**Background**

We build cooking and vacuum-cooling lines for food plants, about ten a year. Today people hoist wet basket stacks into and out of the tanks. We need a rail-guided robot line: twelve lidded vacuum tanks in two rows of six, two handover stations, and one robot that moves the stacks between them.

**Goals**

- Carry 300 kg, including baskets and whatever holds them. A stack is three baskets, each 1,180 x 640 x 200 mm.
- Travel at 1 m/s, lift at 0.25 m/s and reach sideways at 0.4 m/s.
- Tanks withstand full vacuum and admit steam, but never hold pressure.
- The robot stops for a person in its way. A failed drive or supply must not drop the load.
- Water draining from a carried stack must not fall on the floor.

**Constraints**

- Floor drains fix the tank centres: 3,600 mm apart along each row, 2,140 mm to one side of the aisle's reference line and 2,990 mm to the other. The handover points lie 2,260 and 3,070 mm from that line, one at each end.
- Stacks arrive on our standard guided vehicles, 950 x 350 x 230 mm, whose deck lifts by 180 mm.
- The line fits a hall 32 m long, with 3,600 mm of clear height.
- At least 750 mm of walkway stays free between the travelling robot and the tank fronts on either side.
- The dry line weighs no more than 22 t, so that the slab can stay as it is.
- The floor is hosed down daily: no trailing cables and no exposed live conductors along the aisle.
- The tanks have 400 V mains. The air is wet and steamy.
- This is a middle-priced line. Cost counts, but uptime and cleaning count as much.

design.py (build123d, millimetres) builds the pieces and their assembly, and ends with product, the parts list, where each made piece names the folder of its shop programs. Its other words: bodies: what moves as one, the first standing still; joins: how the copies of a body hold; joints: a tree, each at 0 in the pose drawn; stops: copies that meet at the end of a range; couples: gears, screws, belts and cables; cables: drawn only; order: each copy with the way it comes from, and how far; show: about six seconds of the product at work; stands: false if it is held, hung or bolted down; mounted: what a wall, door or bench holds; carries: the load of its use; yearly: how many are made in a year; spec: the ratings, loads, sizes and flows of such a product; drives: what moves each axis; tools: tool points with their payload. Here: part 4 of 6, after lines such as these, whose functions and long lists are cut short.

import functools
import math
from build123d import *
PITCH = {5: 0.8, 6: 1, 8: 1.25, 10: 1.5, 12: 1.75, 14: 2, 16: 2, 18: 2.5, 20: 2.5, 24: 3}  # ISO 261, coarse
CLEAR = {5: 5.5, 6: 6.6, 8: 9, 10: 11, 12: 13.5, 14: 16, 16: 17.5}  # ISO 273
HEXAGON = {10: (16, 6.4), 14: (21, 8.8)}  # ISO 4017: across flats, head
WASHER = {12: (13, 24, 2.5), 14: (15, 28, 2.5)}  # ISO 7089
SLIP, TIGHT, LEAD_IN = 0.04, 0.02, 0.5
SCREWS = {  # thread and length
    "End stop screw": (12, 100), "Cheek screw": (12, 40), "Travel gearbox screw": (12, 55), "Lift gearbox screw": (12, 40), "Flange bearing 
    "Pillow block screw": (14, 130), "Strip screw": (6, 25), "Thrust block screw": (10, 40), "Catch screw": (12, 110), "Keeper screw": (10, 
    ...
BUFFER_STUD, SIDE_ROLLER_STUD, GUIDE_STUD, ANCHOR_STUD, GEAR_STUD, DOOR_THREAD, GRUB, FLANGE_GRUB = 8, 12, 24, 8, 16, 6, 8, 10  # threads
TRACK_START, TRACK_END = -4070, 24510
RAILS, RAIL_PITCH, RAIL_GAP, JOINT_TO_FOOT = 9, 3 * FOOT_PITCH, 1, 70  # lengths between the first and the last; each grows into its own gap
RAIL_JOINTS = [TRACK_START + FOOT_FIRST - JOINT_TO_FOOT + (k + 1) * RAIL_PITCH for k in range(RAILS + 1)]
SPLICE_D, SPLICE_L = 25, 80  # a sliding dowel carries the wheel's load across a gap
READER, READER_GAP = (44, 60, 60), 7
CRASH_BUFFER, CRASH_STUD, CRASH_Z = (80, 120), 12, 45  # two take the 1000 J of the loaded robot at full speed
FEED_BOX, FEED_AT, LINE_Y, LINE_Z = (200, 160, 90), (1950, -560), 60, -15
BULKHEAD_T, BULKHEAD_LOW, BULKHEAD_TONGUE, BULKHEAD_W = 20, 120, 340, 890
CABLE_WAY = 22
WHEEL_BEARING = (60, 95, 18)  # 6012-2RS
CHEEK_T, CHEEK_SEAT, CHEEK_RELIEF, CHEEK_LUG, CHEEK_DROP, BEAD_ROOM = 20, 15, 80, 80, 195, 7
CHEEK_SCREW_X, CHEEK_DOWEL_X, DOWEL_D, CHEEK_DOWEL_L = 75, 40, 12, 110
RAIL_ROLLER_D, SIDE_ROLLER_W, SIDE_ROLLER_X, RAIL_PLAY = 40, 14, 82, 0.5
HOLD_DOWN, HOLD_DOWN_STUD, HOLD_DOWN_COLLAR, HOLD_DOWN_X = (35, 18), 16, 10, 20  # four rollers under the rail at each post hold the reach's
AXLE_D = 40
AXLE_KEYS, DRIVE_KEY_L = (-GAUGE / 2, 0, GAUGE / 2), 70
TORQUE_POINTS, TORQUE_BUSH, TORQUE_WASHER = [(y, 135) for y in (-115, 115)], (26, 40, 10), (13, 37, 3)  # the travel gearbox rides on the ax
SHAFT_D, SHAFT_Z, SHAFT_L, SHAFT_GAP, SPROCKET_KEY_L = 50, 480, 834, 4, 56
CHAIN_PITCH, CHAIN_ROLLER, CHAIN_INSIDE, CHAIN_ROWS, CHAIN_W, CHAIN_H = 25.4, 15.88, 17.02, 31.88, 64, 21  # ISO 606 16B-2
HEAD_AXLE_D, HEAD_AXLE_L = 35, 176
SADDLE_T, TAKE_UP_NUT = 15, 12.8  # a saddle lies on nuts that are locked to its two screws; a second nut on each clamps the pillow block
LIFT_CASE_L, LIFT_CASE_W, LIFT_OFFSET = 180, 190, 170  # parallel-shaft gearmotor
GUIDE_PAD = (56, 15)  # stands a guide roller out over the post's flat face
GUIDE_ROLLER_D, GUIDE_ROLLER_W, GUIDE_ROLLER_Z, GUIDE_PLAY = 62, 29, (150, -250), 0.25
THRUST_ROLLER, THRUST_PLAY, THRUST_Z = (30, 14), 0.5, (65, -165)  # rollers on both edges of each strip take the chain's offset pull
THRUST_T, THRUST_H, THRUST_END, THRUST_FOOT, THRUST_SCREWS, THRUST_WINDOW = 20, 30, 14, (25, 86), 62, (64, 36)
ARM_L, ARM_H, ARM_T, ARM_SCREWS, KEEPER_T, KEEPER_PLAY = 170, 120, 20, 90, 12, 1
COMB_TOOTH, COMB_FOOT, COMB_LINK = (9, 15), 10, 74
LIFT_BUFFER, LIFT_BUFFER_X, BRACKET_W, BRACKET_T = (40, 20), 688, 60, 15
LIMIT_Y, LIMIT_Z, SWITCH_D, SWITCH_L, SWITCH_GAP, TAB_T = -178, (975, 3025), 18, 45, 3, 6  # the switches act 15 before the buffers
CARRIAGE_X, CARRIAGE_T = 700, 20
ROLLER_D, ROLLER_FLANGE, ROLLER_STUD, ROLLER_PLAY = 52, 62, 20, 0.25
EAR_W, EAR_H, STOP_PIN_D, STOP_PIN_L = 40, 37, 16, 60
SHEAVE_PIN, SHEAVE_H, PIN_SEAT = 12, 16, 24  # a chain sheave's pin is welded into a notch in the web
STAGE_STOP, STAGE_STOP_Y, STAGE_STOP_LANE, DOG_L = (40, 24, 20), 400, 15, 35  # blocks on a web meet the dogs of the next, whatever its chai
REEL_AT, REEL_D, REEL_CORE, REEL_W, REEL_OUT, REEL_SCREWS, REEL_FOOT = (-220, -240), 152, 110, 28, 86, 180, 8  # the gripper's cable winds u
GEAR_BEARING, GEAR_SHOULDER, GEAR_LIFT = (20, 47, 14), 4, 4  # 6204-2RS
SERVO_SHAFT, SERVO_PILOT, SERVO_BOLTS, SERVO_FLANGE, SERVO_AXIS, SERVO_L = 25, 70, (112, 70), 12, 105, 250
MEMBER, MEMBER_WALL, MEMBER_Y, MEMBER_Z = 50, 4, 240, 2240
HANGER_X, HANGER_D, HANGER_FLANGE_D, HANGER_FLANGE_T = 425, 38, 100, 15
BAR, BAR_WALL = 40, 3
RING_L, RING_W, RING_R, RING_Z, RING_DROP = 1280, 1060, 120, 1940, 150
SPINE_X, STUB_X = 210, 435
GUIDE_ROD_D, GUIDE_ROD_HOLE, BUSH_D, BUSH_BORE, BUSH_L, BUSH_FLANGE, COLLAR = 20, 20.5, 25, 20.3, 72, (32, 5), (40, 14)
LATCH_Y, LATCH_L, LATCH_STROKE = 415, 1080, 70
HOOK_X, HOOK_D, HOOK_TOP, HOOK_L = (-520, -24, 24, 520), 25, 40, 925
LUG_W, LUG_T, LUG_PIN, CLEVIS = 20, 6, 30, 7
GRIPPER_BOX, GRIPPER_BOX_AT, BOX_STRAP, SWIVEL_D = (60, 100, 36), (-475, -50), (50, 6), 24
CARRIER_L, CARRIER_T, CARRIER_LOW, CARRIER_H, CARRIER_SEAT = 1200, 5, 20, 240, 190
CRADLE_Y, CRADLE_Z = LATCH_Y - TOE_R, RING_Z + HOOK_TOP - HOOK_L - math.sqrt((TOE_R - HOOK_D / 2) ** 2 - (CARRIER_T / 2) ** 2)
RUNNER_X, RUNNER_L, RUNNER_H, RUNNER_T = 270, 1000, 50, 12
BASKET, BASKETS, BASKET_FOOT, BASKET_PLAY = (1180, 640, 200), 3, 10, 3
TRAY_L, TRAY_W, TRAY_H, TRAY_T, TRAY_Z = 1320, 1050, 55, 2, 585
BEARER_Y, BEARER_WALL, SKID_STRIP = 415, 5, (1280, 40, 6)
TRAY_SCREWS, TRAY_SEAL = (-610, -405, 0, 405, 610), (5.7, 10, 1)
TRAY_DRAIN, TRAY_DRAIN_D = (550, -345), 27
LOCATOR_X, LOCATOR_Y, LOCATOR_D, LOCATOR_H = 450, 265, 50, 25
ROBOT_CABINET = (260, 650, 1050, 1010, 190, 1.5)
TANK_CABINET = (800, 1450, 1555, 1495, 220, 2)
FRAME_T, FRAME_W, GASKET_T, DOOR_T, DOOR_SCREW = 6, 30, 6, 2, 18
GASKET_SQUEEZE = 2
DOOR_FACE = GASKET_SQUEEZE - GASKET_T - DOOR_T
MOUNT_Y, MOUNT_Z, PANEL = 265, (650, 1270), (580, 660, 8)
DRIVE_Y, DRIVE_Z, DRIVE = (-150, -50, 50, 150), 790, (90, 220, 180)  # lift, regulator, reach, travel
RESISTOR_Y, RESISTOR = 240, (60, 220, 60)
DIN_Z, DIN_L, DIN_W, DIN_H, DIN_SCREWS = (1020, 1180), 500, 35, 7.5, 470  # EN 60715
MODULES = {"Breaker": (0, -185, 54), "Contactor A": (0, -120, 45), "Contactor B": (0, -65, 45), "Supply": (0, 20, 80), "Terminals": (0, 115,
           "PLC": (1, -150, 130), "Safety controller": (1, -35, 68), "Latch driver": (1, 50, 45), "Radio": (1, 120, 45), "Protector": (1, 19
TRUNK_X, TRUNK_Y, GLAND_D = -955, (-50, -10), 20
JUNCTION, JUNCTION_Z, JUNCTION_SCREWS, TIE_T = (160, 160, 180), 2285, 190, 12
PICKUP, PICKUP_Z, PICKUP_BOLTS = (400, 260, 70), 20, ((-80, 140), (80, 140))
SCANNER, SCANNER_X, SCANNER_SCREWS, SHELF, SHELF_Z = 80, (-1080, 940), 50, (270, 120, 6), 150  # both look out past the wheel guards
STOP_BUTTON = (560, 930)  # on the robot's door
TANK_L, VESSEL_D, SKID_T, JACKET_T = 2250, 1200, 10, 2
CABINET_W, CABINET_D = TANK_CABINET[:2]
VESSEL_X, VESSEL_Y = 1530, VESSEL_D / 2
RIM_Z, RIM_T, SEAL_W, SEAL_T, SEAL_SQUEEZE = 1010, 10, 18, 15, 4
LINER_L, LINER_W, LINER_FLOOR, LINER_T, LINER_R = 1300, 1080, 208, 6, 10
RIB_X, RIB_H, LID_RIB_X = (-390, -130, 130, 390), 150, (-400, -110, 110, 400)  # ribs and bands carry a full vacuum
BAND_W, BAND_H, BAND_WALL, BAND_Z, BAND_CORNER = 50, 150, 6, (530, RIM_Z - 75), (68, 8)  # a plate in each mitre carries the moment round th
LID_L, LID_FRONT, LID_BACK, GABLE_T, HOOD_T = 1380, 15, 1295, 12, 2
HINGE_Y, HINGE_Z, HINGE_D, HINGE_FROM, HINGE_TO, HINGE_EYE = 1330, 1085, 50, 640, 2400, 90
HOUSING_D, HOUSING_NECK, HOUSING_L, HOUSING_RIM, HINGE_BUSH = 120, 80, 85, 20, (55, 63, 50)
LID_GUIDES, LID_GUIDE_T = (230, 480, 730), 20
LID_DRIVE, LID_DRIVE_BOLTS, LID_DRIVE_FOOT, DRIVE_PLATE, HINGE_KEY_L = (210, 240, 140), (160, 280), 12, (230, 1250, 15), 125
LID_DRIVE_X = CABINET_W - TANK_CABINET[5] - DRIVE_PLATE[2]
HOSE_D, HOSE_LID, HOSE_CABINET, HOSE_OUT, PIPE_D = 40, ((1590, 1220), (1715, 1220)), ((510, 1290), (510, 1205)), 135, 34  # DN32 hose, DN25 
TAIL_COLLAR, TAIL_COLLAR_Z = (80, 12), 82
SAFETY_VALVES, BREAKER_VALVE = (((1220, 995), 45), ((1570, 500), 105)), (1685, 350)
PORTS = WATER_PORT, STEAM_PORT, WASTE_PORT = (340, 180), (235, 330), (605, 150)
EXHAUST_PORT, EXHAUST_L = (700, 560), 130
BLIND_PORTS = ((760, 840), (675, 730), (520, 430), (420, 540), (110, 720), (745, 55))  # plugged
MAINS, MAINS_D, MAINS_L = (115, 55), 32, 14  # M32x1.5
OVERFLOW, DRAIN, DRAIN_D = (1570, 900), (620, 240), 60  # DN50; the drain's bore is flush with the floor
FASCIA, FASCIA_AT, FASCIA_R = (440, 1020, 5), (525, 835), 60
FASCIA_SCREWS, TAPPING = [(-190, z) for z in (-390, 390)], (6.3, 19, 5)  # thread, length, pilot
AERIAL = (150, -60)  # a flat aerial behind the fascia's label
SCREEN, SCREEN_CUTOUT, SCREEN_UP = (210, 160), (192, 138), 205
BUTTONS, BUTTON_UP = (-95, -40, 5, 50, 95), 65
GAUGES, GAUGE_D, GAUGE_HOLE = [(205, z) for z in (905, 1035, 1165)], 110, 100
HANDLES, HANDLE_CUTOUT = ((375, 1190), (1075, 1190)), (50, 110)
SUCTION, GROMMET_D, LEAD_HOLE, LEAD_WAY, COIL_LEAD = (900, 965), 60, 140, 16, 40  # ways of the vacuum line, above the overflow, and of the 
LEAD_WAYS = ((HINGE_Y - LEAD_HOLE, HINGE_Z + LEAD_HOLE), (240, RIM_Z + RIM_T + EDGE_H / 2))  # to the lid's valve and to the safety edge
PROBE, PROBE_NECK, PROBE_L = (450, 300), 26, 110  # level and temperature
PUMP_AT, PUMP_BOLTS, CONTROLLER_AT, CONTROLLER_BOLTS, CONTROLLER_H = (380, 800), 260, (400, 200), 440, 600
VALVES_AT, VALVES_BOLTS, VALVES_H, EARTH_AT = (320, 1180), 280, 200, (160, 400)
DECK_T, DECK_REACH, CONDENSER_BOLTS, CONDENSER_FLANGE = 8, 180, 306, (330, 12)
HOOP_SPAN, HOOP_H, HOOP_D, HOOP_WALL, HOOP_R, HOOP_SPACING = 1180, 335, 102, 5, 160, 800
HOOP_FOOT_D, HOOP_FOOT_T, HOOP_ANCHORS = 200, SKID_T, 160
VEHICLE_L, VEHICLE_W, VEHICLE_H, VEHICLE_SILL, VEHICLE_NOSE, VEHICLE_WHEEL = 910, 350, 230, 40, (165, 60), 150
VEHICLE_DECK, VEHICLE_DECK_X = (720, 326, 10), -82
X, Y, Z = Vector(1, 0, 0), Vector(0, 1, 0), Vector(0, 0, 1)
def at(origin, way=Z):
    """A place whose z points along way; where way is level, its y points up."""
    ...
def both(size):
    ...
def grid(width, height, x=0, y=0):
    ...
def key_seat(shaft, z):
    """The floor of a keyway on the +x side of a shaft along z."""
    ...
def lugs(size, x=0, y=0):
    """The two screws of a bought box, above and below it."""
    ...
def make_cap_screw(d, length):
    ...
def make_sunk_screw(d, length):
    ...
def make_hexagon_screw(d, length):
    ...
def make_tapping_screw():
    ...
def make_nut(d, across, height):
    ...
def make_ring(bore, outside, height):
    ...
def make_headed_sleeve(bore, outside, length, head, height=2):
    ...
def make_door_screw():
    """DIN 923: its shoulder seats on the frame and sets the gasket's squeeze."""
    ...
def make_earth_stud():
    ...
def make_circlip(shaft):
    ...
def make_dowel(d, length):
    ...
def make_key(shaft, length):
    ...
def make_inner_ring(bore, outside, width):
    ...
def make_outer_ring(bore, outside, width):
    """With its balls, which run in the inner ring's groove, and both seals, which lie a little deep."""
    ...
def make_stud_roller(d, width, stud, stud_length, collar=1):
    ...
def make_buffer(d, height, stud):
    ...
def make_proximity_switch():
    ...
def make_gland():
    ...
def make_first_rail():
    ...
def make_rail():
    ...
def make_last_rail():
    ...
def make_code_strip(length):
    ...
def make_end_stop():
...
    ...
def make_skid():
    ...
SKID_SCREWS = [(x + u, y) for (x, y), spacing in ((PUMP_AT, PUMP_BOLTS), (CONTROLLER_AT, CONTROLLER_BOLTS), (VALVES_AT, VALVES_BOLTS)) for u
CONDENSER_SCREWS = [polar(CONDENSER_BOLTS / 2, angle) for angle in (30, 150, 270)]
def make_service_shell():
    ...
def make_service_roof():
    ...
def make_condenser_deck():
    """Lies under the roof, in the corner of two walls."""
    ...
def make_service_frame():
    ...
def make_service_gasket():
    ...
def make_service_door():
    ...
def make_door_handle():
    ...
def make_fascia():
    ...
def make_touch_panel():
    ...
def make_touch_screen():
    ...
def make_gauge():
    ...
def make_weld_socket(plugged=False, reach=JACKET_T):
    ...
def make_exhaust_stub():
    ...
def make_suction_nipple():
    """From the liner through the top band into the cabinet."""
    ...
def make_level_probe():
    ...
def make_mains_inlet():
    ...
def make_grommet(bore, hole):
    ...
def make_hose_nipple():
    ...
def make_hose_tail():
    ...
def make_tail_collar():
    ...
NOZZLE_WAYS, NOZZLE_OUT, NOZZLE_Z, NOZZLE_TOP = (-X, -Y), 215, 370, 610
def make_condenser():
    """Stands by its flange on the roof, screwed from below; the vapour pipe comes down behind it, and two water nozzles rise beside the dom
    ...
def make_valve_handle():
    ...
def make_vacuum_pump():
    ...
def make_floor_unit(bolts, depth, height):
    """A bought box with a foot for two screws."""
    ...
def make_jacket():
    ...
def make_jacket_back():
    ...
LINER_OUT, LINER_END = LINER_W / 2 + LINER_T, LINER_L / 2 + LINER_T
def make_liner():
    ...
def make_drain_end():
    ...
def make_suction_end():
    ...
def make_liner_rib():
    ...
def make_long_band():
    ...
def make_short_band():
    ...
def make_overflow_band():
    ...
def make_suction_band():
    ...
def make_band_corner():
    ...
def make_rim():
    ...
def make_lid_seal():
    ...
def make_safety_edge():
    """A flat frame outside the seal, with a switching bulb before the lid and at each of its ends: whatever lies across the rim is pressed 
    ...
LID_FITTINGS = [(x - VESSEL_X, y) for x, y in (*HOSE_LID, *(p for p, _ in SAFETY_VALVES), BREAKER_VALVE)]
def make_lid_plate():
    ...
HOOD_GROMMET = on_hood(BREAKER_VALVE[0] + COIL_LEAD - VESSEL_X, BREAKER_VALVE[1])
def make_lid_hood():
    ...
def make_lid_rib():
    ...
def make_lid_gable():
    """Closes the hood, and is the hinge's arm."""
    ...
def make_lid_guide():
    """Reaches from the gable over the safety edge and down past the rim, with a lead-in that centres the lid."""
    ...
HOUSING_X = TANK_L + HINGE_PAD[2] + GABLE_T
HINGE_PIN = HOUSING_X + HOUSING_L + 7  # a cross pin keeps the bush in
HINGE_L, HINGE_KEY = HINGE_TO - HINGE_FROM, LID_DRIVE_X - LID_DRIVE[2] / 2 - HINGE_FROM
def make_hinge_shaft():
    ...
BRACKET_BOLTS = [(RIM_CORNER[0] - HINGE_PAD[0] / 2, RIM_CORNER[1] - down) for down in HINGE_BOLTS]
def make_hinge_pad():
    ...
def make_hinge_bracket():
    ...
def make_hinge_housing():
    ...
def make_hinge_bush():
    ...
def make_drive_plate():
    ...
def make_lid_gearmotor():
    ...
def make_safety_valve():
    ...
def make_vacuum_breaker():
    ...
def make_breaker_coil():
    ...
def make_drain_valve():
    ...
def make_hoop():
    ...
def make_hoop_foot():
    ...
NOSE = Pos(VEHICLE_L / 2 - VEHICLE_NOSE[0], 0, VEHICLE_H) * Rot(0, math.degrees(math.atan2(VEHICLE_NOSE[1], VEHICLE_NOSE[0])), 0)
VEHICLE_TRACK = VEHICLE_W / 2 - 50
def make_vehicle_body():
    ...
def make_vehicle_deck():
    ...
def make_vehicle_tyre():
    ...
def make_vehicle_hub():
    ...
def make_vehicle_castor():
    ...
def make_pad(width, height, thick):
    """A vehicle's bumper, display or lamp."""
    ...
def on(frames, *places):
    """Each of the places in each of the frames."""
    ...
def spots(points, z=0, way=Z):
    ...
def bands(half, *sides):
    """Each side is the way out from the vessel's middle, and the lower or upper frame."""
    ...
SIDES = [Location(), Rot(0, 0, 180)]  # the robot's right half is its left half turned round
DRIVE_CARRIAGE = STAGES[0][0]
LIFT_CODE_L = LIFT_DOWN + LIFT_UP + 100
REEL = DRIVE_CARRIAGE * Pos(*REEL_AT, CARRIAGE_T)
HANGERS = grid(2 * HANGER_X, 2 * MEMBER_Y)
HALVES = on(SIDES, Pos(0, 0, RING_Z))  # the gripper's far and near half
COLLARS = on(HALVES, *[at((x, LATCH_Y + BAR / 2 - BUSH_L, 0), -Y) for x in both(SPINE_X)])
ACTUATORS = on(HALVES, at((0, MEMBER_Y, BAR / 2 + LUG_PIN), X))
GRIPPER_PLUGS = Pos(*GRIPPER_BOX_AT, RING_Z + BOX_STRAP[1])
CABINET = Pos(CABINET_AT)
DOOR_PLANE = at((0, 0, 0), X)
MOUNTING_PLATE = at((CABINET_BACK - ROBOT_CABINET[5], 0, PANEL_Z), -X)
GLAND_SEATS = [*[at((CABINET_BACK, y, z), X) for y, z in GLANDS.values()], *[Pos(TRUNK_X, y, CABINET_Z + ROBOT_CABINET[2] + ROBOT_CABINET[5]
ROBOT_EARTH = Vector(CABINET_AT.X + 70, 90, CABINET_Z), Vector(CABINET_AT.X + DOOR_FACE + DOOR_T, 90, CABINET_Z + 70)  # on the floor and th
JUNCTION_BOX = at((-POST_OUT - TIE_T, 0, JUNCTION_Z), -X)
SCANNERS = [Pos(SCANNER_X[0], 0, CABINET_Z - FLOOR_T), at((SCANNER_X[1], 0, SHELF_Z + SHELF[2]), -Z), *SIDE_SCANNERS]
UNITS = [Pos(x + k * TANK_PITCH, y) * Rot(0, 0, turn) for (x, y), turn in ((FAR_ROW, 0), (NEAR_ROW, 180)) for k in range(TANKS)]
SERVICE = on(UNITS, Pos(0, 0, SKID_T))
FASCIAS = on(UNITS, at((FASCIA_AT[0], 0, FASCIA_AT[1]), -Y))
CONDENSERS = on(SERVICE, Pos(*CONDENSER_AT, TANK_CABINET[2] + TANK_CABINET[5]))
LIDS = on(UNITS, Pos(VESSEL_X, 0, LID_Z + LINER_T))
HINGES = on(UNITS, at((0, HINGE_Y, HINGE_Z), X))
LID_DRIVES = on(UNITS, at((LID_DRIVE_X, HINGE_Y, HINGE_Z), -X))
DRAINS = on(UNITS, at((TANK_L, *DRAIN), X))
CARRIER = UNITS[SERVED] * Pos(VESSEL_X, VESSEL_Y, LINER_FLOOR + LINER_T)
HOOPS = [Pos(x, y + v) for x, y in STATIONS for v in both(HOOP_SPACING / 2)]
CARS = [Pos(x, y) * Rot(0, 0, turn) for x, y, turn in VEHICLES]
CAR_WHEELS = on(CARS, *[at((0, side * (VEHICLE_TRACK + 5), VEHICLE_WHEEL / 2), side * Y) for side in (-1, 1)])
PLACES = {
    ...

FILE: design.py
    "Carriage box screw": on([DRIVE_CARRIAGE], *spots(lugs(CARRIAGE_BOX, *CARRIAGE_BOX_AT), -6, -Z)),
    "Carriage bush": [DRIVE_CARRIAGE * at((*CABLE_HOLE, 0), -Z)],
    "Cable reel": [REEL],
    "Reel screw": on([REEL], *spots([(x, 0) for x in both(REEL_SCREWS / 2)], REEL_FOOT)),
    "Home switch": [DRIVE_CARRIAGE * Pos(*HOME_SWITCH, CARRIAGE_T)],
    "Home switch nut": [DRIVE_CARRIAGE * at((*HOME_SWITCH, 0), -Z)],
    "Cross member": [at((0, y, MEMBER_Z), X) for y in both(MEMBER_Y)],
    "Hanger flange": spots(HANGERS, MEMBER_Z - MEMBER / 2 - HANGER_FLANGE_T),
    "Hanger": spots(HANGERS, RING_Z + BAR / 2),
    "Hanger screw": spots(HANGERS, MEMBER_Z - MEMBER / 2 + MEMBER_WALL),
    "Upper ring": HALVES,
    "Lower ring": on(HALVES, Pos(0, 0, -RING_DROP)),
    "Ring stub": on(HALVES, *spots([(x, RING_W / 2) for x in both(STUB_X)] + [(x, MEMBER_Y) for x in both(RING_L / 2)], -RING_DROP / 2)),
    "Gripper bar": on(HALVES, at((0, MEMBER_Y, 0), X)),
    "Upper spine": [at((x, 0, RING_Z), Y) for x in both(SPINE_X)],
    "Lower spine": [at((x, 0, RING_Z - RING_DROP), Y) for x in both(SPINE_X)],
    "Centre tie": [at((0, 0, RING_Z - RING_DROP), X)],
    "Box strap": [Pos(GRIPPER_BOX_AT[0], 0, RING_Z)],
    "Gripper box": [GRIPPER_PLUGS],
    "Gripper box screw": on([GRIPPER_PLUGS], *spots(lugs(GRIPPER_BOX), 6)),
    "Basket switch": [at((0, 0, RING_Z - RING_DROP - BAR / 2 - 10), -Z)],
    "Basket switch nut": [at((0, 0, RING_Z - RING_DROP - BAR / 2), -Z)],
    "Guide rod": [at((x, 0, RING_Z), Y) for x in both(SPINE_X)],
    "Rod washer": on(HALVES, *[at((x, (RING_W + BAR) / 2, 0), Y) for x in both(SPINE_X)]),
    "Rod screw": on(HALVES, *[at((x, (RING_W + BAR) / 2 + 3, 0), Y) for x in both(SPINE_X)]),
    "Latch collar": COLLARS,
    "Collar set screw": on(COLLARS, at((0, COLLAR[0] / 2, COLLAR[1] / 2), Y)),
    "Latch beam": on(HALVES, at((0, LATCH_Y, 0), X)),
    "Beam cap": on(HALVES, *[at((side * LATCH_L / 2, LATCH_Y, 0), side * X) for side in (-1, 1)]),
    "Latch bush": on(HALVES, *[at((x, LATCH_Y + BAR / 2, 0), Y) for x in both(SPINE_X)]),
    "Bush circlip": on(HALVES, *[at((x, LATCH_Y - BAR / 2 - 0.55, 0), -Y) for x in both(SPINE_X)]),
    "Hook": on(HALVES, *[Pos(x, LATCH_Y, HOOK_TOP) * Rot(0, 0, 180) for x in HOOK_X]),
    "Actuator lug": [place * Pos(x, 0, -LUG_T / 2) for x in (0, LATCH_Y - MEMBER_Y) for place in ACTUATORS],
    "Actuator pin": [place * Pos(x, 0, -10) for x in (0, LATCH_Y - MEMBER_Y) for place in ACTUATORS],
    "Latch actuator": ACTUATORS,
    "Latch actuator rod": ACTUATORS,
    "Carrier runner": on([CARRIER], *on(SIDES, at((RUNNER_X - RUNNER_T / 2, 0, 0), X))),
    "Carrier side": on([CARRIER], *on(SIDES, at((0, CRADLE_Y - CARRIER_T / 2, 0), Y))),
    "Carrier end": on([CARRIER], *on(SIDES, at((CARRIER_L / 2 - CARRIER_T, 0, 0), X))),
    "Basket": on([CARRIER], *[Pos(0, 0, RUNNER_H + k * BASKET[2]) for k in range(BASKETS)]),
    "Drip tray": [Pos(0, 0, TRAY_Z)],
    "Tray strip": [Pos(0, y, TRAY_Z + TRAY_T) for y in both(BEARER_Y)],
    "Tray seal": [Pos(x, y, TRAY_Z + TRAY_T + SKID_STRIP[2]) for y in both(BEARER_Y) for x in TRAY_SCREWS],
    "Tray screw": [Pos(x, y, TRAY_Z + TRAY_T + SKID_STRIP[2] + TRAY_SEAL[2]) for y in both(BEARER_Y) for x in TRAY_SCREWS],
    "Tray cock": spots([TRAY_DRAIN], TRAY_Z, -Z),
    "Basket locator": spots(grid(2 * LOCATOR_X, 2 * LOCATOR_Y), TRAY_Z + TRAY_T),
    "Cabinet shell": [CABINET],
    "Cabinet roof": [CABINET],
    "Cabinet floor": [CABINET * Pos(0, 0, -FLOOR_T)],
    "Cabinet frame": [CABINET * DOOR_PLANE],
    "Cabinet gasket": [CABINET * DOOR_PLANE * Pos(0, 0, GASKET_SQUEEZE / 2 - GASKET_T)],
    "Cabinet door": [CABINET * DOOR_PLANE * Pos(0, 0, DOOR_FACE)],
    "Cabinet door screw": on([CABINET * DOOR_PLANE], *spots(door_screws(ROBOT_CABINET), DOOR_FACE, -Z)),
    "Robot stop button": on([CABINET * DOOR_PLANE], *spots([STOP_BUTTON], DOOR_FACE, -Z)),
    "Robot earth stud": [at(place, way) for place, way in zip(ROBOT_EARTH, (Z, X))],
    "Cabinet fan": [CABINET * FILTERS[0]],
    "Air outlet": [CABINET * FILTERS[1]],
    "Mounting plate": [MOUNTING_PLATE],
    "Cabinet screw": on([MOUNTING_PLATE], *spots(grid(2 * MOUNT_Y, MOUNT_Z[1] - MOUNT_Z[0]), PANEL[2])),
    **{name: [MOUNTING_PLATE * Pos(-y, DRIVE_Z - PANEL_Z, PANEL[2])] for name, y in zip(("Lift inverter", "Pickup regulator", "Servo drive", "Travel inverter", "Braking resistor"), (*DRIVE_Y, RESISTOR_Y))},
    "Drive screw": on([MOUNTING_PLATE], *spots(DRIVE_SCREWS, PANEL[2] + 2.5)),
    "DIN rail": [MOUNTING_PLATE * Pos(0, z - PANEL_Z, PANEL[2]) for z in DIN_Z],
    "DIN rail screw": on([MOUNTING_PLATE], *spots(DIN_RAIL_SCREWS, PANEL[2] + 1)),
    **{name: [MOUNTING_PLATE * Pos(-y, DIN_Z[row] - PANEL_Z, PANEL[2])] for name, (row, y, _) in MODULES.items()},
    "Cable gland": GLAND_SEATS,
    "Gland nut": on(GLAND_SEATS, at((0, 0, -ROBOT_CABINET[5]), -Z)),
    "Junction box": [JUNCTION_BOX],
    "Junction box screw": on([JUNCTION_BOX], *spots([(x, 0) for x in both(JUNCTION_SCREWS / 2)], 6)),
    "Power pickup": [Pos(0, 0, PICKUP_Z)],
    "Pickup screw": [at((-LIFT_CASE_L / 2 - BULKHEAD_T - 13, y, z), -X) for y, z in PICKUP_BOLTS],
    "Safety scanner": SCANNERS,
    "Scanner screw": [place * Pos(0, y, plate) for place, plate in zip(SCANNERS, (FLOOR_T, *[SHELF[2]] * 3)) for y in both(SCANNER_SCREWS / 2)],
    "Skid": UNITS,
    "Service shell": SERVICE,
    "Service roof": SERVICE,
    "Service frame": on(SERVICE, DOOR_PLANE),
    "Service gasket": on(SERVICE, DOOR_PLANE * Pos(0, 0, GASKET_SQUEEZE / 2 - GASKET_T)),
    "Service door": on(SERVICE, DOOR_PLANE * Pos(0, 0, DOOR_FACE)),
    "Service door screw": on(on(SERVICE, DOOR_PLANE), *spots(door_screws(TANK_CABINET), DOOR_FACE, -Z)),
    "Door handle": on(on(SERVICE, DOOR_PLANE), *spots(HANDLES, DOOR_FACE, -Z)),
    "Fascia": FASCIAS,
    "Fascia screw": on(FASCIAS, *spots(FASCIA_SCREWS, FASCIA[2])),
    "Touch panel": on(FASCIAS, Pos(0, SCREEN_UP, FASCIA[2])),
    "Touch screen": on(FASCIAS, Pos(0, SCREEN_UP, FASCIA[2] + 6)),
    "Tank stop button": on(FASCIAS, Pos(BUTTONS[0], BUTTON_UP, FASCIA[2])),
    "Start button": on(FASCIAS, *[Pos(x, BUTTON_UP, FASCIA[2]) for x in BUTTONS[1::3]]),
    "Lid button": on(FASCIAS, *[Pos(x, BUTTON_UP, FASCIA[2]) for x in BUTTONS[2:4]]),
    "Tank aerial": on(FASCIAS, Pos(*AERIAL, FASCIA[2])),
    "Gauge": on(UNITS, *[at((x, 0, z), -Y) for x, z in GAUGES]),
    "Service port": on(UNITS, *[at((x, CABINET_D, z), Y) for x, z in PORTS]),
    "Blind port": on(UNITS, *[at((x, CABINET_D, z), Y) for x, z in BLIND_PORTS]),
    "Exhaust stub": on(UNITS, at((EXHAUST_PORT[0], CABINET_D + EXHAUST_L, EXHAUST_PORT[1]), -Y)),
    "Mains inlet": on(UNITS, at((MAINS[0], CABINET_D, MAINS[1]), Y)),
    "Mains inlet nut": on(UNITS, at((MAINS[0], CABINET_D - TANK_CABINET[5], MAINS[1]), -Y)),
    "Grommet": on(UNITS, at((CABINET_W - TANK_CABINET[5], *SUCTION), -X)),
    "Lead grommet": on(UNITS, *[at((CABINET_W - TANK_CABINET[5], *way), -X) for way in LEAD_WAYS]),
    "Jacket port": on(UNITS, at((OVERFLOW[0], VESSEL_D, OVERFLOW[1]), Y)),
    "Hose nipple": on(UNITS, *[at((x, CABINET_D, z), Y) for x, z in HOSE_CABINET]),
    "Condenser": CONDENSERS,
    "Condenser valve handle": on(CONDENSERS, *[at(way * (NOZZLE_OUT + 24) + Z * (NOZZLE_Z + NOZZLE_TOP) / 2, way) for way in NOZZLE_WAYS]),
    "Condenser deck": on(SERVICE, Pos(0, 0, TANK_CABINET[2] - DECK_T)),
    "Condenser screw": on(CONDENSERS, *spots(CONDENSER_SCREWS, -TANK_CABINET[5] - DECK_T, -Z)),
    "Valve block": on(SERVICE, Pos(*VALVES_AT)),
    "Tank earth stud": on(SERVICE, Pos(*EARTH_AT)),
    "Vacuum pump": on(SERVICE, Pos(*PUMP_AT)),
    "Tank controller": on(SERVICE, Pos(*CONTROLLER_AT)),
    "Skid screw": on(SERVICE, *spots(SKID_SCREWS, 11.5)),
    "Jacket": on(SERVICE, Pos(CABINET_W, 0)),
    "Jacket back": on(SERVICE, at((CABINET_W, VESSEL_D, 0), -Y)),
    "Liner": on(UNITS, Pos(VESSEL_X, VESSEL_Y, LINER_FLOOR)),
    "Suction end": on(UNITS, at((VESSEL_X - LINER_END, VESSEL_Y, 0), X)),
    "Drain end": on(UNITS, at((VESSEL_X + LINER_L / 2, VESSEL_Y, 0), X)),
    "Liner rib": on(UNITS, *[at((VESSEL_X + x - LINER_T / 2, VESSEL_Y, 0), X) for x in RIB_X]),
    "Long band": bands(LINER_OUT, (-Y, 0), (Y, 0), (-Y, 1)),
    "Short band": bands(LINER_END, (X, 0), (-X, 0), (X, 1)),
    "Overflow band": bands(LINER_OUT, (Y, 1)),
    "Suction band": bands(LINER_END, (-X, 1)),
    "Band corner": on(UNITS, *[at((VESSEL_X + u * LINER_END, VESSEL_Y + v * LINER_OUT, z), (v, -u, 0)) for z in BAND_Z for v in (-1, 1) for u in (1, -1)]),
    "Suction nipple": on(UNITS, at((VESSEL_X - LINER_L / 2, *SUCTION), -X)),
    "Level probe": on(UNITS, at((VESSEL_X - LINER_END, *PROBE), -X)),
    "Rim": on(UNITS, Pos(VESSEL_X, VESSEL_Y, RIM_Z)),
    "Lid seal": on(UNITS, Pos(VESSEL_X, VESSEL_Y, RIM_Z + RIM_T)),
    "Safety edge": on(UNITS, Pos(VESSEL_X, VESSEL_Y, RIM_Z + RIM_T)),
    "Drain valve": DRAINS,
    "Drain valve handle": on(DRAINS, Pos(0, 130, 130)),
    "Lid plate": on(LIDS, Pos(0, 0, -LINER_T)),
    "Lid rib": on(LIDS, *[at((x - GABLE_T / 2, 0, 0), X) for x in LID_RIB_X]),
    "Lid hood": LIDS,
    "Hood grommet": on(LIDS, HOOD_GROMMET),
    "Gable bush": on(UNITS, at((VESSEL_X - LID_L / 2, HINGE_Y - LEAD_HOLE / 2, HINGE_Z), -X)),
    "Lid gable": on(LIDS, *[at((x, 0, 0), X) for x in (-LID_L / 2, LID_L / 2 - GABLE_T)]),
    "Lid guide": on(LIDS, *[at((LID_L / 2, y, 0), -Y) for y in LID_GUIDES]),
    "Hose tail": on(LIDS, *spots(LID_FITTINGS[:2])),
    "Tail collar": on(LIDS, *spots(LID_FITTINGS[:2], TAIL_COLLAR_Z)),
    "Safety valve": on(LIDS, *[Pos(x - VESSEL_X, y) * Rot(0, 0, turn) for (x, y), turn in SAFETY_VALVES]),
    "Vacuum breaker": on(LIDS, Pos(*LID_FITTINGS[-1])),
    "Vacuum breaker coil": on(LIDS, Pos(*LID_FITTINGS[-1])),
    "Hinge shaft": on(HINGES, Rot(0, 0, 90) * Pos(0, 0, HINGE_FROM)),
    "Hinge key": on(HINGES, Rot(0, 0, 90) * Location(key_seat(HINGE_D, HINGE_FROM + HINGE_KEY))),
    "Hinge pad": on(HINGES, Pos(0, 0, TANK_L)),
    "Hinge bracket": on(HINGES, Pos(0, 0, HOUSING_X - GABLE_T)),
    "Hinge bracket screw": on(HINGES, *spots(BRACKET_BOLTS, HOUSING_X)),
    "Hinge housing": on(HINGES, Pos(0, 0, HOUSING_X)),
    "Hinge bush": on(HINGES, Pos(0, 0, HOUSING_X + HOUSING_L)),
    "Hinge pin": on(HINGES, at((0, -30, HINGE_PIN), Y)),
    "Drive plate": on(HINGES, Pos(0, 0, LID_DRIVE_X)),
    "Lid gearmotor": LID_DRIVES,
    "Lid output": on(LID_DRIVES, Rot(0, 0, 90) * Pos(0, 0, LID_DRIVE[2] / 2)),
    "Lid gearmotor screw": on(LID_DRIVES, *spots(grid(*LID_DRIVE_BOLTS), LID_DRIVE_FOOT)),
    "Hoop": on(HOOPS, Pos(0, 0, HOOP_FOOT_T)),
    "Hoop foot": on(HOOPS, *[Pos(x, 0) for x in both(HOOP_SPAN / 2)]),
    "Vehicle": CARS,
    "Vehicle deck": on(CARS, Pos(VEHICLE_DECK_X, 0, VEHICLE_H - VEHICLE_DECK[2])),
    "Vehicle tyre": CAR_WHEELS,
    "Vehicle hub": CAR_WHEELS,
    "Vehicle castor": on(CARS, *spots(grid(VEHICLE_L - 200, VEHICLE_W - 150))),
    "Vehicle bumper": on(CARS, at((VEHICLE_L / 2, 0, VEHICLE_SILL + 30), X)),
    "Vehicle display": on(CARS, NOSE * Pos(65, 15)),
    "Vehicle stop button": on(CARS, NOSE * Pos(125, -125)),
    "Vehicle start button": on(CARS, NOSE * Pos(135, -60)),
    "Vehicle lamp": on(CARS, *[at((VEHICLE_L / 2, y, VEHICLE_SILL + 100), X) for y in both(VEHICLE_TRACK)]),
}


def copies(piece, shape):
    return [place * shape for place in PLACES[piece]]


if __name__ == "__main__":
    assembly = Compound(children=[
        *copies("First rail", make_first_rail()),  # First rail
        *copies("Rail", make_rail()),  # Rail
        *copies("Last rail", make_last_rail()),  # Last rail
        *copies("Rail dowel", make_dowel(SPLICE_D - SLIP, SPLICE_L)),  # Rail dowel
        *copies("First code strip", make_code_strip(RAIL_JOINTS[0] - RAIL_GAP - TRACK_START)),  # First code strip
        *copies("Code strip", make_code_strip(RAIL_PITCH - RAIL_GAP)),  # Code strip
        *copies("Last code strip", make_code_strip(TRACK_END - RAIL_JOINTS[-1])),  # Last code strip
        *copies("Rail foot", make_rail_foot()),  # Rail foot
        *copies("End stop", make_end_stop()),  # End stop
        *copies("End stop screw", make_sunk_screw(*SCREWS["End stop screw"])),  # End stop screw
        *copies("Feed box", make_floor_unit(*FEED_BOX)),  # Feed box
        *copies("Left post", make_left_post()),  # Left post
        *copies("Right post", make_right_post()),  # Right post
        *copies("Post cap", make_post_cap()),  # Post cap
        *copies("Top beam", make_top_beam()),  # Top beam
        *copies("Cross beam", make_cross_beam()),  # Cross beam
        *copies("Base beam", make_base_beam()),  # Base beam
        *copies("Foot block", make_foot_block()),  # Foot block
        *copies("Wheel guard", make_wheel_guard()),  # Wheel guard
        *copies("End bulkhead", make_end_bulkhead()),  # End bulkhead
        *copies("Cable bush", make_headed_sleeve(14, CABLE_WAY, BULKHEAD_T, 28)),  # Cable bush
        *copies("Middle bulkhead", make_middle_bulkhead()),  # Middle bulkhead
        *copies("Tray bearer", make_tray_bearer()),  # Tray bearer
        *copies("Head bar", make_head_bar()),  # Head bar
        *copies("Stand off", make_stand_off()),  # Stand off
        *copies("Post tie", make_post_tie()),  # Post tie
        *copies("Buffer bracket", make_buffer_bracket()),  # Buffer bracket
        *copies("Switch tab", make_switch_tab()),  # Switch tab
        *copies("Scanner shelf", make_scanner_shelf()),  # Scanner shelf
        *copies("Side shelf", make_side_shelf()),  # Side shelf
        *copies("Inner cheek", make_inner_cheek()),  # Inner cheek
        *copies("Outer cheek", make_outer_cheek()),  # Outer cheek
        *copies("Cheek dowel", make_dowel(DOWEL_D, CHEEK_DOWEL_L)),  # Cheek dowel
        *copies("Cheek screw", make_sunk_screw(*SCREWS["Cheek screw"])),  # Cheek screw
        *copies("Wheel", make_wheel()),  # Wheel
        *copies("Wheel bearing inner ring", make_inner_ring(*WHEEL_BEARING)),  # Wheel bearing inner ring
        *copies("Wheel bearing outer ring", make_outer_ring(*WHEEL_BEARING)),  # Wheel bearing outer ring

        *copies("Hold-down roller", make_stud_roller(*HOLD_DOWN, HOLD_DOWN_STUD, CHEEK_T, HOLD_DOWN_COLLAR)),  # Hold-down roller
        *copies("Side roller", make_stud_roller(RAIL_ROLLER_D, SIDE_ROLLER_W, SIDE_ROLLER_STUD, 20)),  # Side roller
        *copies("Travel buffer", make_buffer(*CRASH_BUFFER, CRASH_STUD)),  # Travel buffer
        *copies("Drive axle", make_drive_axle()),  # Drive axle
        *copies("Axle key", make_key(AXLE_D, DRIVE_KEY_L)),  # Axle key
        *copies("Travel gearbox", make_travel_gearbox()),  # Travel gearbox
        *copies("Travel output", make_hollow_shaft(AXLE_D, 160)),  # Travel output
        *copies("Travel motor", make_motor()),  # Travel motor
        *copies("Travel brake", make_brake()),  # Travel brake
        *copies("Travel encoder", make_encoder()),  # Travel encoder
        *copies("Torque bush", make_headed_sleeve(TORQUE_WASHER[0], TORQUE_BUSH[0], BULKHEAD_T / 2, *TORQUE_BUSH[1:])),  # Torque bush
        *copies("Torque washer", make_ring(*TORQUE_WASHER)),  # Torque washer
        *copies("Travel gearbox screw", make_cap_screw(*SCREWS["Travel gearbox screw"])),  # Travel gearbox screw
        *copies("Track reader", make_wall_unit(READER, 6, 6)),  # Track reader
        *copies("Track reader screw", make_cap_screw(*SCREWS["Track reader screw"])),  # Track reader screw
        *copies("Lift gearbox", make_lift_gearbox()),  # Lift gearbox
        *copies("Lift output", make_hollow_shaft(SHAFT_D, LIFT_CASE_L + 10)),  # Lift output
        *copies("Lift motor", make_motor()),  # Lift motor
        *copies("Lift brake", make_brake()),  # Lift brake
        *copies("Lift encoder", make_encoder()),  # Lift encoder
        *copies("Lift gearbox screw", make_cap_screw(*SCREWS["Lift gearbox screw"])),  # Lift gearbox screw
        *copies("Lift shaft", make_lift_shaft()),  # Lift shaft
        *copies("Lift key", make_key(SHAFT_D, DRIVE_KEY_L)),  # Lift key
        *copies("Sprocket key", make_key(SHAFT_D, SPROCKET_KEY_L)),  # Sprocket key
        *copies("Flange bearing", make_flange_unit()),  # Flange bearing
        *copies("Flange bearing inner ring", make_insert_ring(SHAFT_D, 62.5, 51.6, FLANGE_GRUB)),  # Flange bearing inner ring
        *copies("Flange bearing grub screw", make_set_screw(10, FLANGE_GRUB)),  # Flange bearing grub screw
        *copies("Flange bearing screw", make_cap_screw(*SCREWS["Flange bearing screw"])),  # Flange bearing screw
        *copies("Drive sprocket", make_sprocket(SHAFT_D)),  # Drive sprocket
        *copies("Head sprocket", make_sprocket(HEAD_AXLE_D)),  # Head sprocket
        *copies("Sprocket set screw", make_set_screw(16)),  # Sprocket set screw
        *copies("Head axle", make_head_axle()),  # Head axle
        *copies("Head key", make_key(HEAD_AXLE_D, SPROCKET_KEY_L)),  # Head key
        *copies("Pillow block", make_pillow_block()),  # Pillow block
        *copies("Pillow block inner ring", make_insert_ring(HEAD_AXLE_D, 46.1, 42.9, GRUB)),  # Pillow block inner ring
        *copies("Pillow block grub screw", make_set_screw(8)),  # Pillow block grub screw
        *copies("Pillow block screw", make_hexagon_screw(*SCREWS["Pillow block screw"])),  # Pillow block screw
        *copies("Head saddle", make_head_saddle()),  # Head saddle
        *copies("Pillow block washer", make_ring(*WASHER[14])),  # Pillow block washer
        *copies("Take-up nut", make_nut(14, HEXAGON[14][0], TAKE_UP_NUT)),  # Take-up nut
        *copies("Lift chain", make_lift_chain()),  # Lift chain
        *copies("Strip shim", make_strip_shim()),  # Strip shim
        *copies("Guide strip", make_guide_strip()),  # Guide strip
        *copies("Strip screw", make_sunk_screw(*SCREWS["Strip screw"])),  # Strip screw
        *copies("Lift code strip", make_code_strip(LIFT_CODE_L)),  # Lift code strip
        *copies("Lift buffer", make_buffer(*LIFT_BUFFER, BUFFER_STUD)),  # Lift buffer
        *copies("Lift limit switch", make_proximity_switch()),  # Lift limit switch
        *copies("Limit switch nut", make_nut(SWITCH_D, 24, 4)),  # Limit switch nut
        *copies("Drive carriage", make_drive_carriage()),  # Drive carriage
        *copies("Idle carriage", make_idle_carriage()),  # Idle carriage
        *copies("Guide pad", make_guide_pad()),  # Guide pad
        *copies("Guide roller", make_stud_roller(GUIDE_ROLLER_D, GUIDE_ROLLER_W, GUIDE_STUD, GUIDE_PAD[1] + CARRIAGE_T)),  # Guide roller
        *copies("Thrust block", make_thrust_block()),  # Thrust block
        *copies("Thrust roller", make_stud_roller(*THRUST_ROLLER, SIDE_ROLLER_STUD, THRUST_T)),  # Thrust roller
        *copies("Thrust block screw", make_cap_screw(*SCREWS["Thrust block screw"])),  # Thrust block screw
        *copies("Fall catch", make_fall_catch()),  # Fall catch
        *copies("Catch screw", make_cap_screw(*SCREWS["Catch screw"])),  # Catch screw
        *copies("Lift reader", make_wall_unit(READER, 6, 6)),  # Lift reader
        *copies("Lift reader screw", make_cap_screw(*SCREWS["Lift reader screw"])),  # Lift reader screw
        *copies("Lift arm", make_lift_arm()),  # Lift arm
        *copies("Arm lug", make_arm_lug()),  # Arm lug
        *copies("Levelling screw", make_cap_screw(*SCREWS["Levelling screw"])),  # Levelling screw
        *copies("Comb plate", make_comb_plate()),  # Comb plate
        *copies("Comb plate washer", make_ring(*WASHER[12])),  # Comb plate washer
        *copies("Comb plate screw", make_cap_screw(*SCREWS["Comb plate screw"])),  # Comb plate screw
        *copies("Chain comb", make_chain_comb()),  # Chain comb
        *copies("Keeper spacer", make_ring(10.5, 18, CHAIN_H + COMB_FOOT + KEEPER_PLAY)),  # Keeper spacer
        *copies("Chain keeper", make_chain_keeper()),  # Chain keeper
        *copies("Keeper screw", make_cap_screw(*SCREWS["Keeper screw"])),  # Keeper screw
        *copies("Stop pin", make_dowel(STOP_PIN_D, STOP_PIN_L)),  # Stop pin
        *copies("First web", make_first_web()),  # First web
        *copies("Second web", make_second_web()),  # Second web
        *copies("Third web", make_third_web()),  # Third web
        *copies("Load web", make_load_web()),  # Load web
        *copies("Roller track", make_roller_track()),  # Roller track
        *copies("Slide roller", make_slide_roller()),  # Slide roller
        *copies("Stage stop", make_stage_stop()),  # Stage stop
        *copies("Stage dog", make_set_screw(DOG_L, ROLLER_STUD)),  # Stage dog
        *copies("Chain sheave", make_chain_sheave()),  # Chain sheave
        *copies("Sheave pin", make_sheave_pin()),  # Sheave pin
        *copies("Sheave circlip", make_circlip(SHEAVE_PIN)),  # Sheave circlip
        *copies("Outer anchor", make_chain_anchor()),  # Outer anchor
        *copies("Inner anchor", make_chain_anchor()),  # Inner anchor
        *copies("Rack", make_rack()),  # Rack
        *copies("Rack screw", make_sunk_screw(*SCREWS["Rack screw"])),  # Rack screw
        *copies("Pinion", make_pinion()),  # Pinion
        *copies("Pinion circlip", make_circlip(SERVO_SHAFT)),  # Pinion circlip
        *copies("Rack gear", make_rack_gear()),  # Rack gear
        *copies("Gear stud", make_gear_stud()),  # Gear stud
        *copies("Gear stud nut", make_nut(GEAR_STUD, 24, 14.8)),  # Gear stud nut
        *copies("Gear bearing inner ring", make_inner_ring(*GEAR_BEARING)),  # Gear bearing inner ring
        *copies("Gear bearing outer ring", make_outer_ring(*GEAR_BEARING)),  # Gear bearing outer ring
        *copies("Gear circlip", make_circlip(GEAR_BEARING[0])),  # Gear circlip
        *copies("Reach gearbox", make_reach_gearbox()),  # Reach gearbox
        *copies("Reach servo", make_reach_servo()),  # Reach servo
        *copies("Reach output", make_reach_output()),  # Reach output
        *copies("Reach gearbox screw", make_cap_screw(*SCREWS["Reach gearbox screw"])),  # Reach gearbox screw
        *copies("Centre switch", make_proximity_switch()),  # Centre switch
        *copies("Centre switch nut", make_nut(SWITCH_D, 24, 4)),  # Centre switch nut
        *copies("Carriage box", make_wall_unit(CARRIAGE_BOX, 6, 6)),  # Carriage box
        *copies("Carriage box screw", make_cap_screw(*SCREWS["Carriage box screw"])),  # Carriage box screw
        *copies("Carriage bush", make_headed_sleeve(14, CABLE_WAY, CARRIAGE_T, 28)),  # Carriage bush
        *copies("Cable reel", make_cable_reel()),  # Cable reel
        *copies("Reel screw", make_cap_screw(*SCREWS["Reel screw"])),  # Reel screw
        *copies("Home switch", make_proximity_switch()),  # Home switch
        *copies("Home switch nut", make_nut(SWITCH_D, 24, 4)),  # Home switch nut
        *copies("Cross member", make_cross_member()),  # Cross member
        *copies("Hanger flange", make_hanger_flange()),  # Hanger flange
        *copies("Hanger", make_hanger()),  # Hanger
        *copies("Hanger screw", make_cap_screw(*SCREWS["Hanger screw"])),  # Hanger screw
        *copies("Upper ring", make_upper_ring()),  # Upper ring
        *copies("Lower ring", make_lower_ring()),  # Lower ring
        *copies("Ring stub", make_ring_stub()),  # Ring stub
        *copies("Gripper bar", make_gripper_bar()),  # Gripper bar
        *copies("Upper spine", make_upper_spine()),  # Upper spine
        *copies("Lower spine", make_lower_spine()),  # Lower spine
        *copies("Centre tie", make_centre_tie()),  # Centre tie
        *copies("Box strap", make_box_strap()),  # Box strap
        *copies("Gripper box", make_gripper_box()),  # Gripper box
        *copies("Gripper box screw", make_cap_screw(*SCREWS["Gripper box screw"])),  # Gripper box screw
        *copies("Basket switch", make_proximity_switch()),  # Basket switch
        *copies("Basket switch nut", make_nut(SWITCH_D, 24, 4)),  # Basket switch nut
        *copies("Guide rod", make_guide_rod()),  # Guide rod
        *copies("Rod washer", make_ring(CLEAR[8], 28, 3)),  # Rod washer
        *copies("Rod screw", make_cap_screw(*SCREWS["Rod screw"])),  # Rod screw
        *copies("Latch collar", make_latch_collar()),  # Latch collar
        *copies("Collar set screw", make_set_screw(10)),  # Collar set screw
        *copies("Latch beam", make_latch_beam()),  # Latch beam
        *copies("Beam cap", make_beam_cap()),  # Beam cap
        *copies("Latch bush", make_latch_bush()),  # Latch bush
        *copies("Bush circlip", make_circlip(BUSH_D)),  # Bush circlip
        *copies("Hook", make_hook()),  # Hook
        *copies("Actuator lug", make_actuator_lug()),  # Actuator lug
        *copies("Actuator pin", make_spring_pin(20)),  # Actuator pin
        *copies("Latch actuator", make_latch_actuator()),  # Latch actuator
        *copies("Latch actuator rod", make_latch_rod()),  # Latch actuator rod
        *copies("Carrier runner", make_carrier_runner()),  # Carrier runner
        *copies("Carrier side", make_carrier_side()),  # Carrier side
        *copies("Carrier end", make_carrier_end()),  # Carrier end
        *copies("Basket", make_basket()),  # Basket
        *copies("Drip tray", make_drip_tray()),  # Drip tray
        *copies("Tray strip", make_tray_strip()),  # Tray strip
        *copies("Tray seal", make_ring(*TRAY_SEAL)),  # Tray seal
        *copies("Tray screw", make_cap_screw(*SCREWS["Tray screw"])),  # Tray screw
        *copies("Tray cock", make_tray_cock()),  # Tray cock
        *copies("Basket locator", make_basket_locator()),  # Basket locator
        *copies("Cabinet shell", make_cabinet_shell()),  # Cabinet shell
        *copies("Cabinet roof", make_cabinet_roof()),  # Cabinet roof
        *copies("Cabinet floor", make_cabinet_floor()),  # Cabinet floor
        *copies("Cabinet frame", make_cabinet_frame()),  # Cabinet frame
        *copies("Cabinet gasket", make_cabinet_gasket()),  # Cabinet gasket
        *copies("Cabinet door", make_cabinet_door()),  # Cabinet door
        *copies("Cabinet door screw", make_door_screw()),  # Cabinet door screw
        *copies("Robot stop button", make_button(40, 36, DOOR_T)),  # Robot stop button
        *copies("Robot earth stud", make_earth_stud()),  # Robot earth stud
        *copies("Cabinet fan", make_filter_unit(60)),  # Cabinet fan
        *copies("Air outlet", make_filter_unit(22)),  # Air outlet
        *copies("Mounting plate", make_mounting_plate()),  # Mounting plate
        *copies("Cabinet screw", make_cap_screw(*SCREWS["Cabinet screw"])),  # Cabinet screw
        *copies("Lift inverter", make_wall_unit(DRIVE, 5, 2.5)),  # Lift inverter
        *copies("Pickup regulator", make_wall_unit(DRIVE, 5, 2.5)),  # Pickup regulator
        *copies("Servo drive", make_wall_unit(DRIVE, 5, 2.5)),  # Servo drive
        *copies("Travel inverter", make_wall_unit(DRIVE, 5, 2.5)),  # Travel inverter
        *copies("Braking resistor", make_wall_unit(RESISTOR, 5, 2.5)),  # Braking resistor
        *copies("Drive screw", make_cap_screw(*SCREWS["Drive screw"])),  # Drive screw
        *copies("DIN rail", make_din_rail()),  # DIN rail
        *copies("DIN rail screw", make_cap_screw(*SCREWS["DIN rail screw"])),  # DIN rail screw
        *copies("Breaker", make_din_module("Breaker")),  # Breaker
        *copies("Contactor A", make_din_module("Contactor A")),  # Contactor A
        *copies("Contactor B", make_din_module("Contactor B")),  # Contactor B
        *copies("Supply", make_din_module("Supply")),  # Supply
        *copies("Terminals", make_din_module("Terminals")),  # Terminals
        *copies("Heater", make_din_module("Heater")),  # Heater
        *copies("PLC", make_din_module("PLC")),  # PLC
        *copies("Safety controller", make_din_module("Safety controller")),  # Safety controller
        *copies("Latch driver", make_din_module("Latch driver")),  # Latch driver
        *copies("Radio", make_din_module("Radio")),  # Radio
        *copies("Protector", make_din_module("Protector")),  # Protector
        *copies("Cable gland", make_gland()),  # Cable gland
        *copies("Gland nut", make_nut(GLAND_D, 26, 6)),  # Gland nut
        *copies("Junction box", make_junction_box()),  # Junction box
        *copies("Junction box screw", make_cap_screw(*SCREWS["Junction box screw"])),  # Junction box screw
        *copies("Power pickup", make_pickup()),  # Power pickup
        *copies("Pickup screw", make_cap_screw(*SCREWS["Pickup screw"])),  # Pickup screw
        *copies("Safety scanner", make_scanner()),  # Safety scanner
        *copies("Scanner screw", make_cap_screw(*SCREWS["Scanner screw"])),  # Scanner screw
        *copies("Skid", make_skid()),  # Skid
        *copies("Service shell", make_service_shell()),  # Service shell
        *copies("Service roof", make_service_roof()),  # Service roof
        *copies("Service frame", make_service_frame()),  # Service frame
        *copies("Service gasket", make_service_gasket()),  # Service gasket
        *copies("Service door", make_service_door()),  # Service door
        *copies("Service door screw", make_door_screw()),  # Service door screw
        *copies("Door handle", make_door_handle()),  # Door handle
        *copies("Fascia", make_fascia()),  # Fascia
        *copies("Fascia screw", make_tapping_screw()),  # Fascia screw
        *copies("Touch panel", make_touch_panel()),  # Touch panel
        *copies("Touch screen", make_touch_screen()),  # Touch screen
        *copies("Tank stop button", make_button(40, 36, FASCIA[2])),  # Tank stop button
        *copies("Start button", make_button(29, 14, FASCIA[2])),  # Start button
        *copies("Lid button", make_button(29, 14, FASCIA[2])),  # Lid button
        *copies("Tank aerial", make_button(50, 8, FASCIA[2])),  # Tank aerial
        *copies("Gauge", make_gauge()),  # Gauge
        *copies("Service port", make_weld_socket()),  # Service port
        *copies("Blind port", make_weld_socket(True)),  # Blind port
        *copies("Exhaust stub", make_exhaust_stub()),  # Exhaust stub
        *copies("Mains inlet", make_mains_inlet()),  # Mains inlet
        *copies("Mains inlet nut", make_nut(MAINS_D, 41, 7)),  # Mains inlet nut
        *copies("Grommet", make_grommet(PIPE_D, GROMMET_D)),  # Grommet
        *copies("Lead grommet", make_grommet(5, LEAD_WAY)),  # Lead grommet
        *copies("Hood grommet", make_grommet(5, LEAD_WAY)),  # Hood grommet
        *copies("Gable bush", make_headed_sleeve(5, LEAD_WAY, GABLE_T, 22)),  # Gable bush
        *copies("Jacket port", make_weld_socket(reach=(VESSEL_D - LINER_W) / 2)),  # Jacket port
        *copies("Hose nipple", make_hose_nipple()),  # Hose nipple
        *copies("Condenser", make_condenser()),  # Condenser
        *copies("Condenser valve handle", make_valve_handle()),  # Condenser valve handle
        *copies("Condenser deck", make_condenser_deck()),  # Condenser deck
        *copies("Condenser screw", make_cap_screw(*SCREWS["Condenser screw"])),  # Condenser screw
        *copies("Valve block", make_floor_unit(VALVES_BOLTS, 100, VALVES_H)),  # Valve block
        *copies("Tank earth stud", make_earth_stud()),  # Tank earth stud
        *copies("Vacuum pump", make_vacuum_pump()),  # Vacuum pump
        *copies("Tank controller", make_floor_unit(CONTROLLER_BOLTS, 200, CONTROLLER_H)),  # Tank controller
        *copies("Skid screw", make_cap_screw(*SCREWS["Skid screw"])),  # Skid screw
        *copies("Jacket", make_jacket()),  # Jacket
        *copies("Jacket back", make_jacket_back()),  # Jacket back
        *copies("Liner", make_liner()),  # Liner
        *copies("Suction end", make_suction_end()),  # Suction end
        *copies("Drain end", make_drain_end()),  # Drain end
        *copies("Liner rib", make_liner_rib()),  # Liner rib
        *copies("Long band", make_long_band()),  # Long band
        *copies("Short band", make_short_band()),  # Short band
        *copies("Overflow band", make_overflow_band()),  # Overflow band
        *copies("Suction band", make_suction_band()),  # Suction band
        *copies("Band corner", make_band_corner()),  # Band corner
        *copies("Suction nipple", make_suction_nipple()),  # Suction nipple
        *copies("Level probe", make_level_probe()),  # Level probe
        *copies("Rim", make_rim()),  # Rim
        *copies("Lid seal", make_lid_seal()),  # Lid seal
        *copies("Safety edge", make_safety_edge()),  # Safety edge
        *copies("Drain valve", make_drain_valve()),  # Drain valve
        *copies("Drain valve handle", make_valve_handle()),  # Drain valve handle
        *copies("Lid plate", make_lid_plate()),  # Lid plate
        *copies("Lid rib", make_lid_rib()),  # Lid rib
        *copies("Lid hood", make_lid_hood()),  # Lid hood
        *copies("Lid gable", make_lid_gable()),  # Lid gable
        *copies("Lid guide", make_lid_guide()),  # Lid guide
        *copies("Hose tail", make_hose_tail()),  # Hose tail
        *copies("Tail collar", make_tail_collar()),  # Tail collar
        *copies("Safety valve", make_safety_valve()),  # Safety valve
        *copies("Vacuum breaker", make_vacuum_breaker()),  # Vacuum breaker
        *copies("Vacuum breaker coil", make_breaker_coil()),  # Vacuum breaker coil
        *copies("Hinge shaft", make_hinge_shaft()),  # Hinge shaft
        *copies("Hinge key", make_key(HINGE_D, HINGE_KEY_L)),  # Hinge key
        *copies("Hinge pad", make_hinge_pad()),  # Hinge pad
        *copies("Hinge bracket", make_hinge_bracket()),  # Hinge bracket
        *copies("Hinge bracket screw", make_hexagon_screw(*SCREWS["Hinge bracket screw"])),  # Hinge bracket screw
        *copies("Hinge housing", make_hinge_housing()),  # Hinge housing
        *copies("Hinge bush", make_hinge_bush()),  # Hinge bush
        *copies("Hinge pin", make_spring_pin(60)),  # Hinge pin
        *copies("Drive plate", make_drive_plate()),  # Drive plate
        *copies("Lid gearmotor", make_lid_gearmotor()),  # Lid gearmotor
        *copies("Lid output", make_hollow_shaft(HINGE_D, LID_DRIVE[2])),  # Lid output
        *copies("Lid gearmotor screw", make_cap_screw(*SCREWS["Lid gearmotor screw"])),  # Lid gearmotor screw
        *copies("Hoop", make_hoop()),  # Hoop
        *copies("Hoop foot", make_hoop_foot()),  # Hoop foot
        *copies("Vehicle", make_vehicle_body()),  # Vehicle
        *copies("Vehicle deck", make_vehicle_deck()),  # Vehicle deck
        *copies("Vehicle tyre", make_vehicle_tyre()),  # Vehicle tyre
        *copies("Vehicle hub", make_vehicle_hub()),  # Vehicle hub
        *copies("Vehicle castor", make_vehicle_castor()),  # Vehicle castor
        *copies("Vehicle bumper", make_pad(VEHICLE_W - 24, 56, 42)),  # Vehicle bumper
        *copies("Vehicle display", make_pad(95, 210, 6)),  # Vehicle display
        *copies("Vehicle stop button", make_pad(40, 40, 24)),  # Vehicle stop button
        *copies("Vehicle start button", make_pad(24, 24, 10)),  # Vehicle start button
        *copies("Vehicle lamp", make_pad(60, 24, 6)),  # Vehicle lamp
    ])


# ---------------------------------------------------------------- the product

def each(*pieces):
    return [f"{piece}-{k + 1}" for piece in pieces for k in range(len(PLACES[piece]))]


def some(piece, *numbers):
    return [f"{piece}-{k}" for k in numbers]


def share(k, shares, *pieces):
    """The k-th of so many equal shares of each piece's copies: those of one side, stage, row or tank."""
    return [name for piece in pieces for n, name in enumerate(each(piece)) if n * shares // len(PLACES[piece]) == k]


def joined(kind, first, second):
    """Joins two lists of copies in their order; the shorter list's copies each take several of the other's."""
    first, second = (each(names) if isinstance(names, str) else names for names in (first, second))
    count = max(len(first), len(second))
    return [[first[k * len(first) // count], second[k * len(second) // count], kind] for k in range(count)]


def made(names, material="stainless steel 304", finish="stainless steel"):
    return {name: {"folder": name.lower().replace(" ", "_"), "material": material, "finish": finish} for name in names.split(", ")}


def bought(names, what, grams, material="stainless steel", finish="stainless steel", threads=()):
    return {name: {"bought": what, "material": material, "finish": finish, "grams": grams, **({"threads": threads} if threads else {})} for name in names.split(", ")}


def stud(d, length, pitch=None):
    return [{"male": True, "d": d, "pitch": pitch or PITCH[d], "from": [0, 0, 0], "to": [0, 0, -length]}]


def tapped(d, starts, run, pitch=None):
    return [{"male": False, "d": d, "pitch": pitch or PITCH[d], "from": start, "to": Vector(start) + run} for start in starts]


BLUE, WHITE, EARTH_WIRE = "#0a3fd8 plastic", "#e9e9e9 paint", "#9bc53d plastic"
TRAVEL_UNIT = "helical-bevel gear motor 400 V 2.2 kW 1430 rpm, 15:1, 205 N m, hollow shaft 40, torque arm, brake 10 N m, multiturn encoder, IP66"
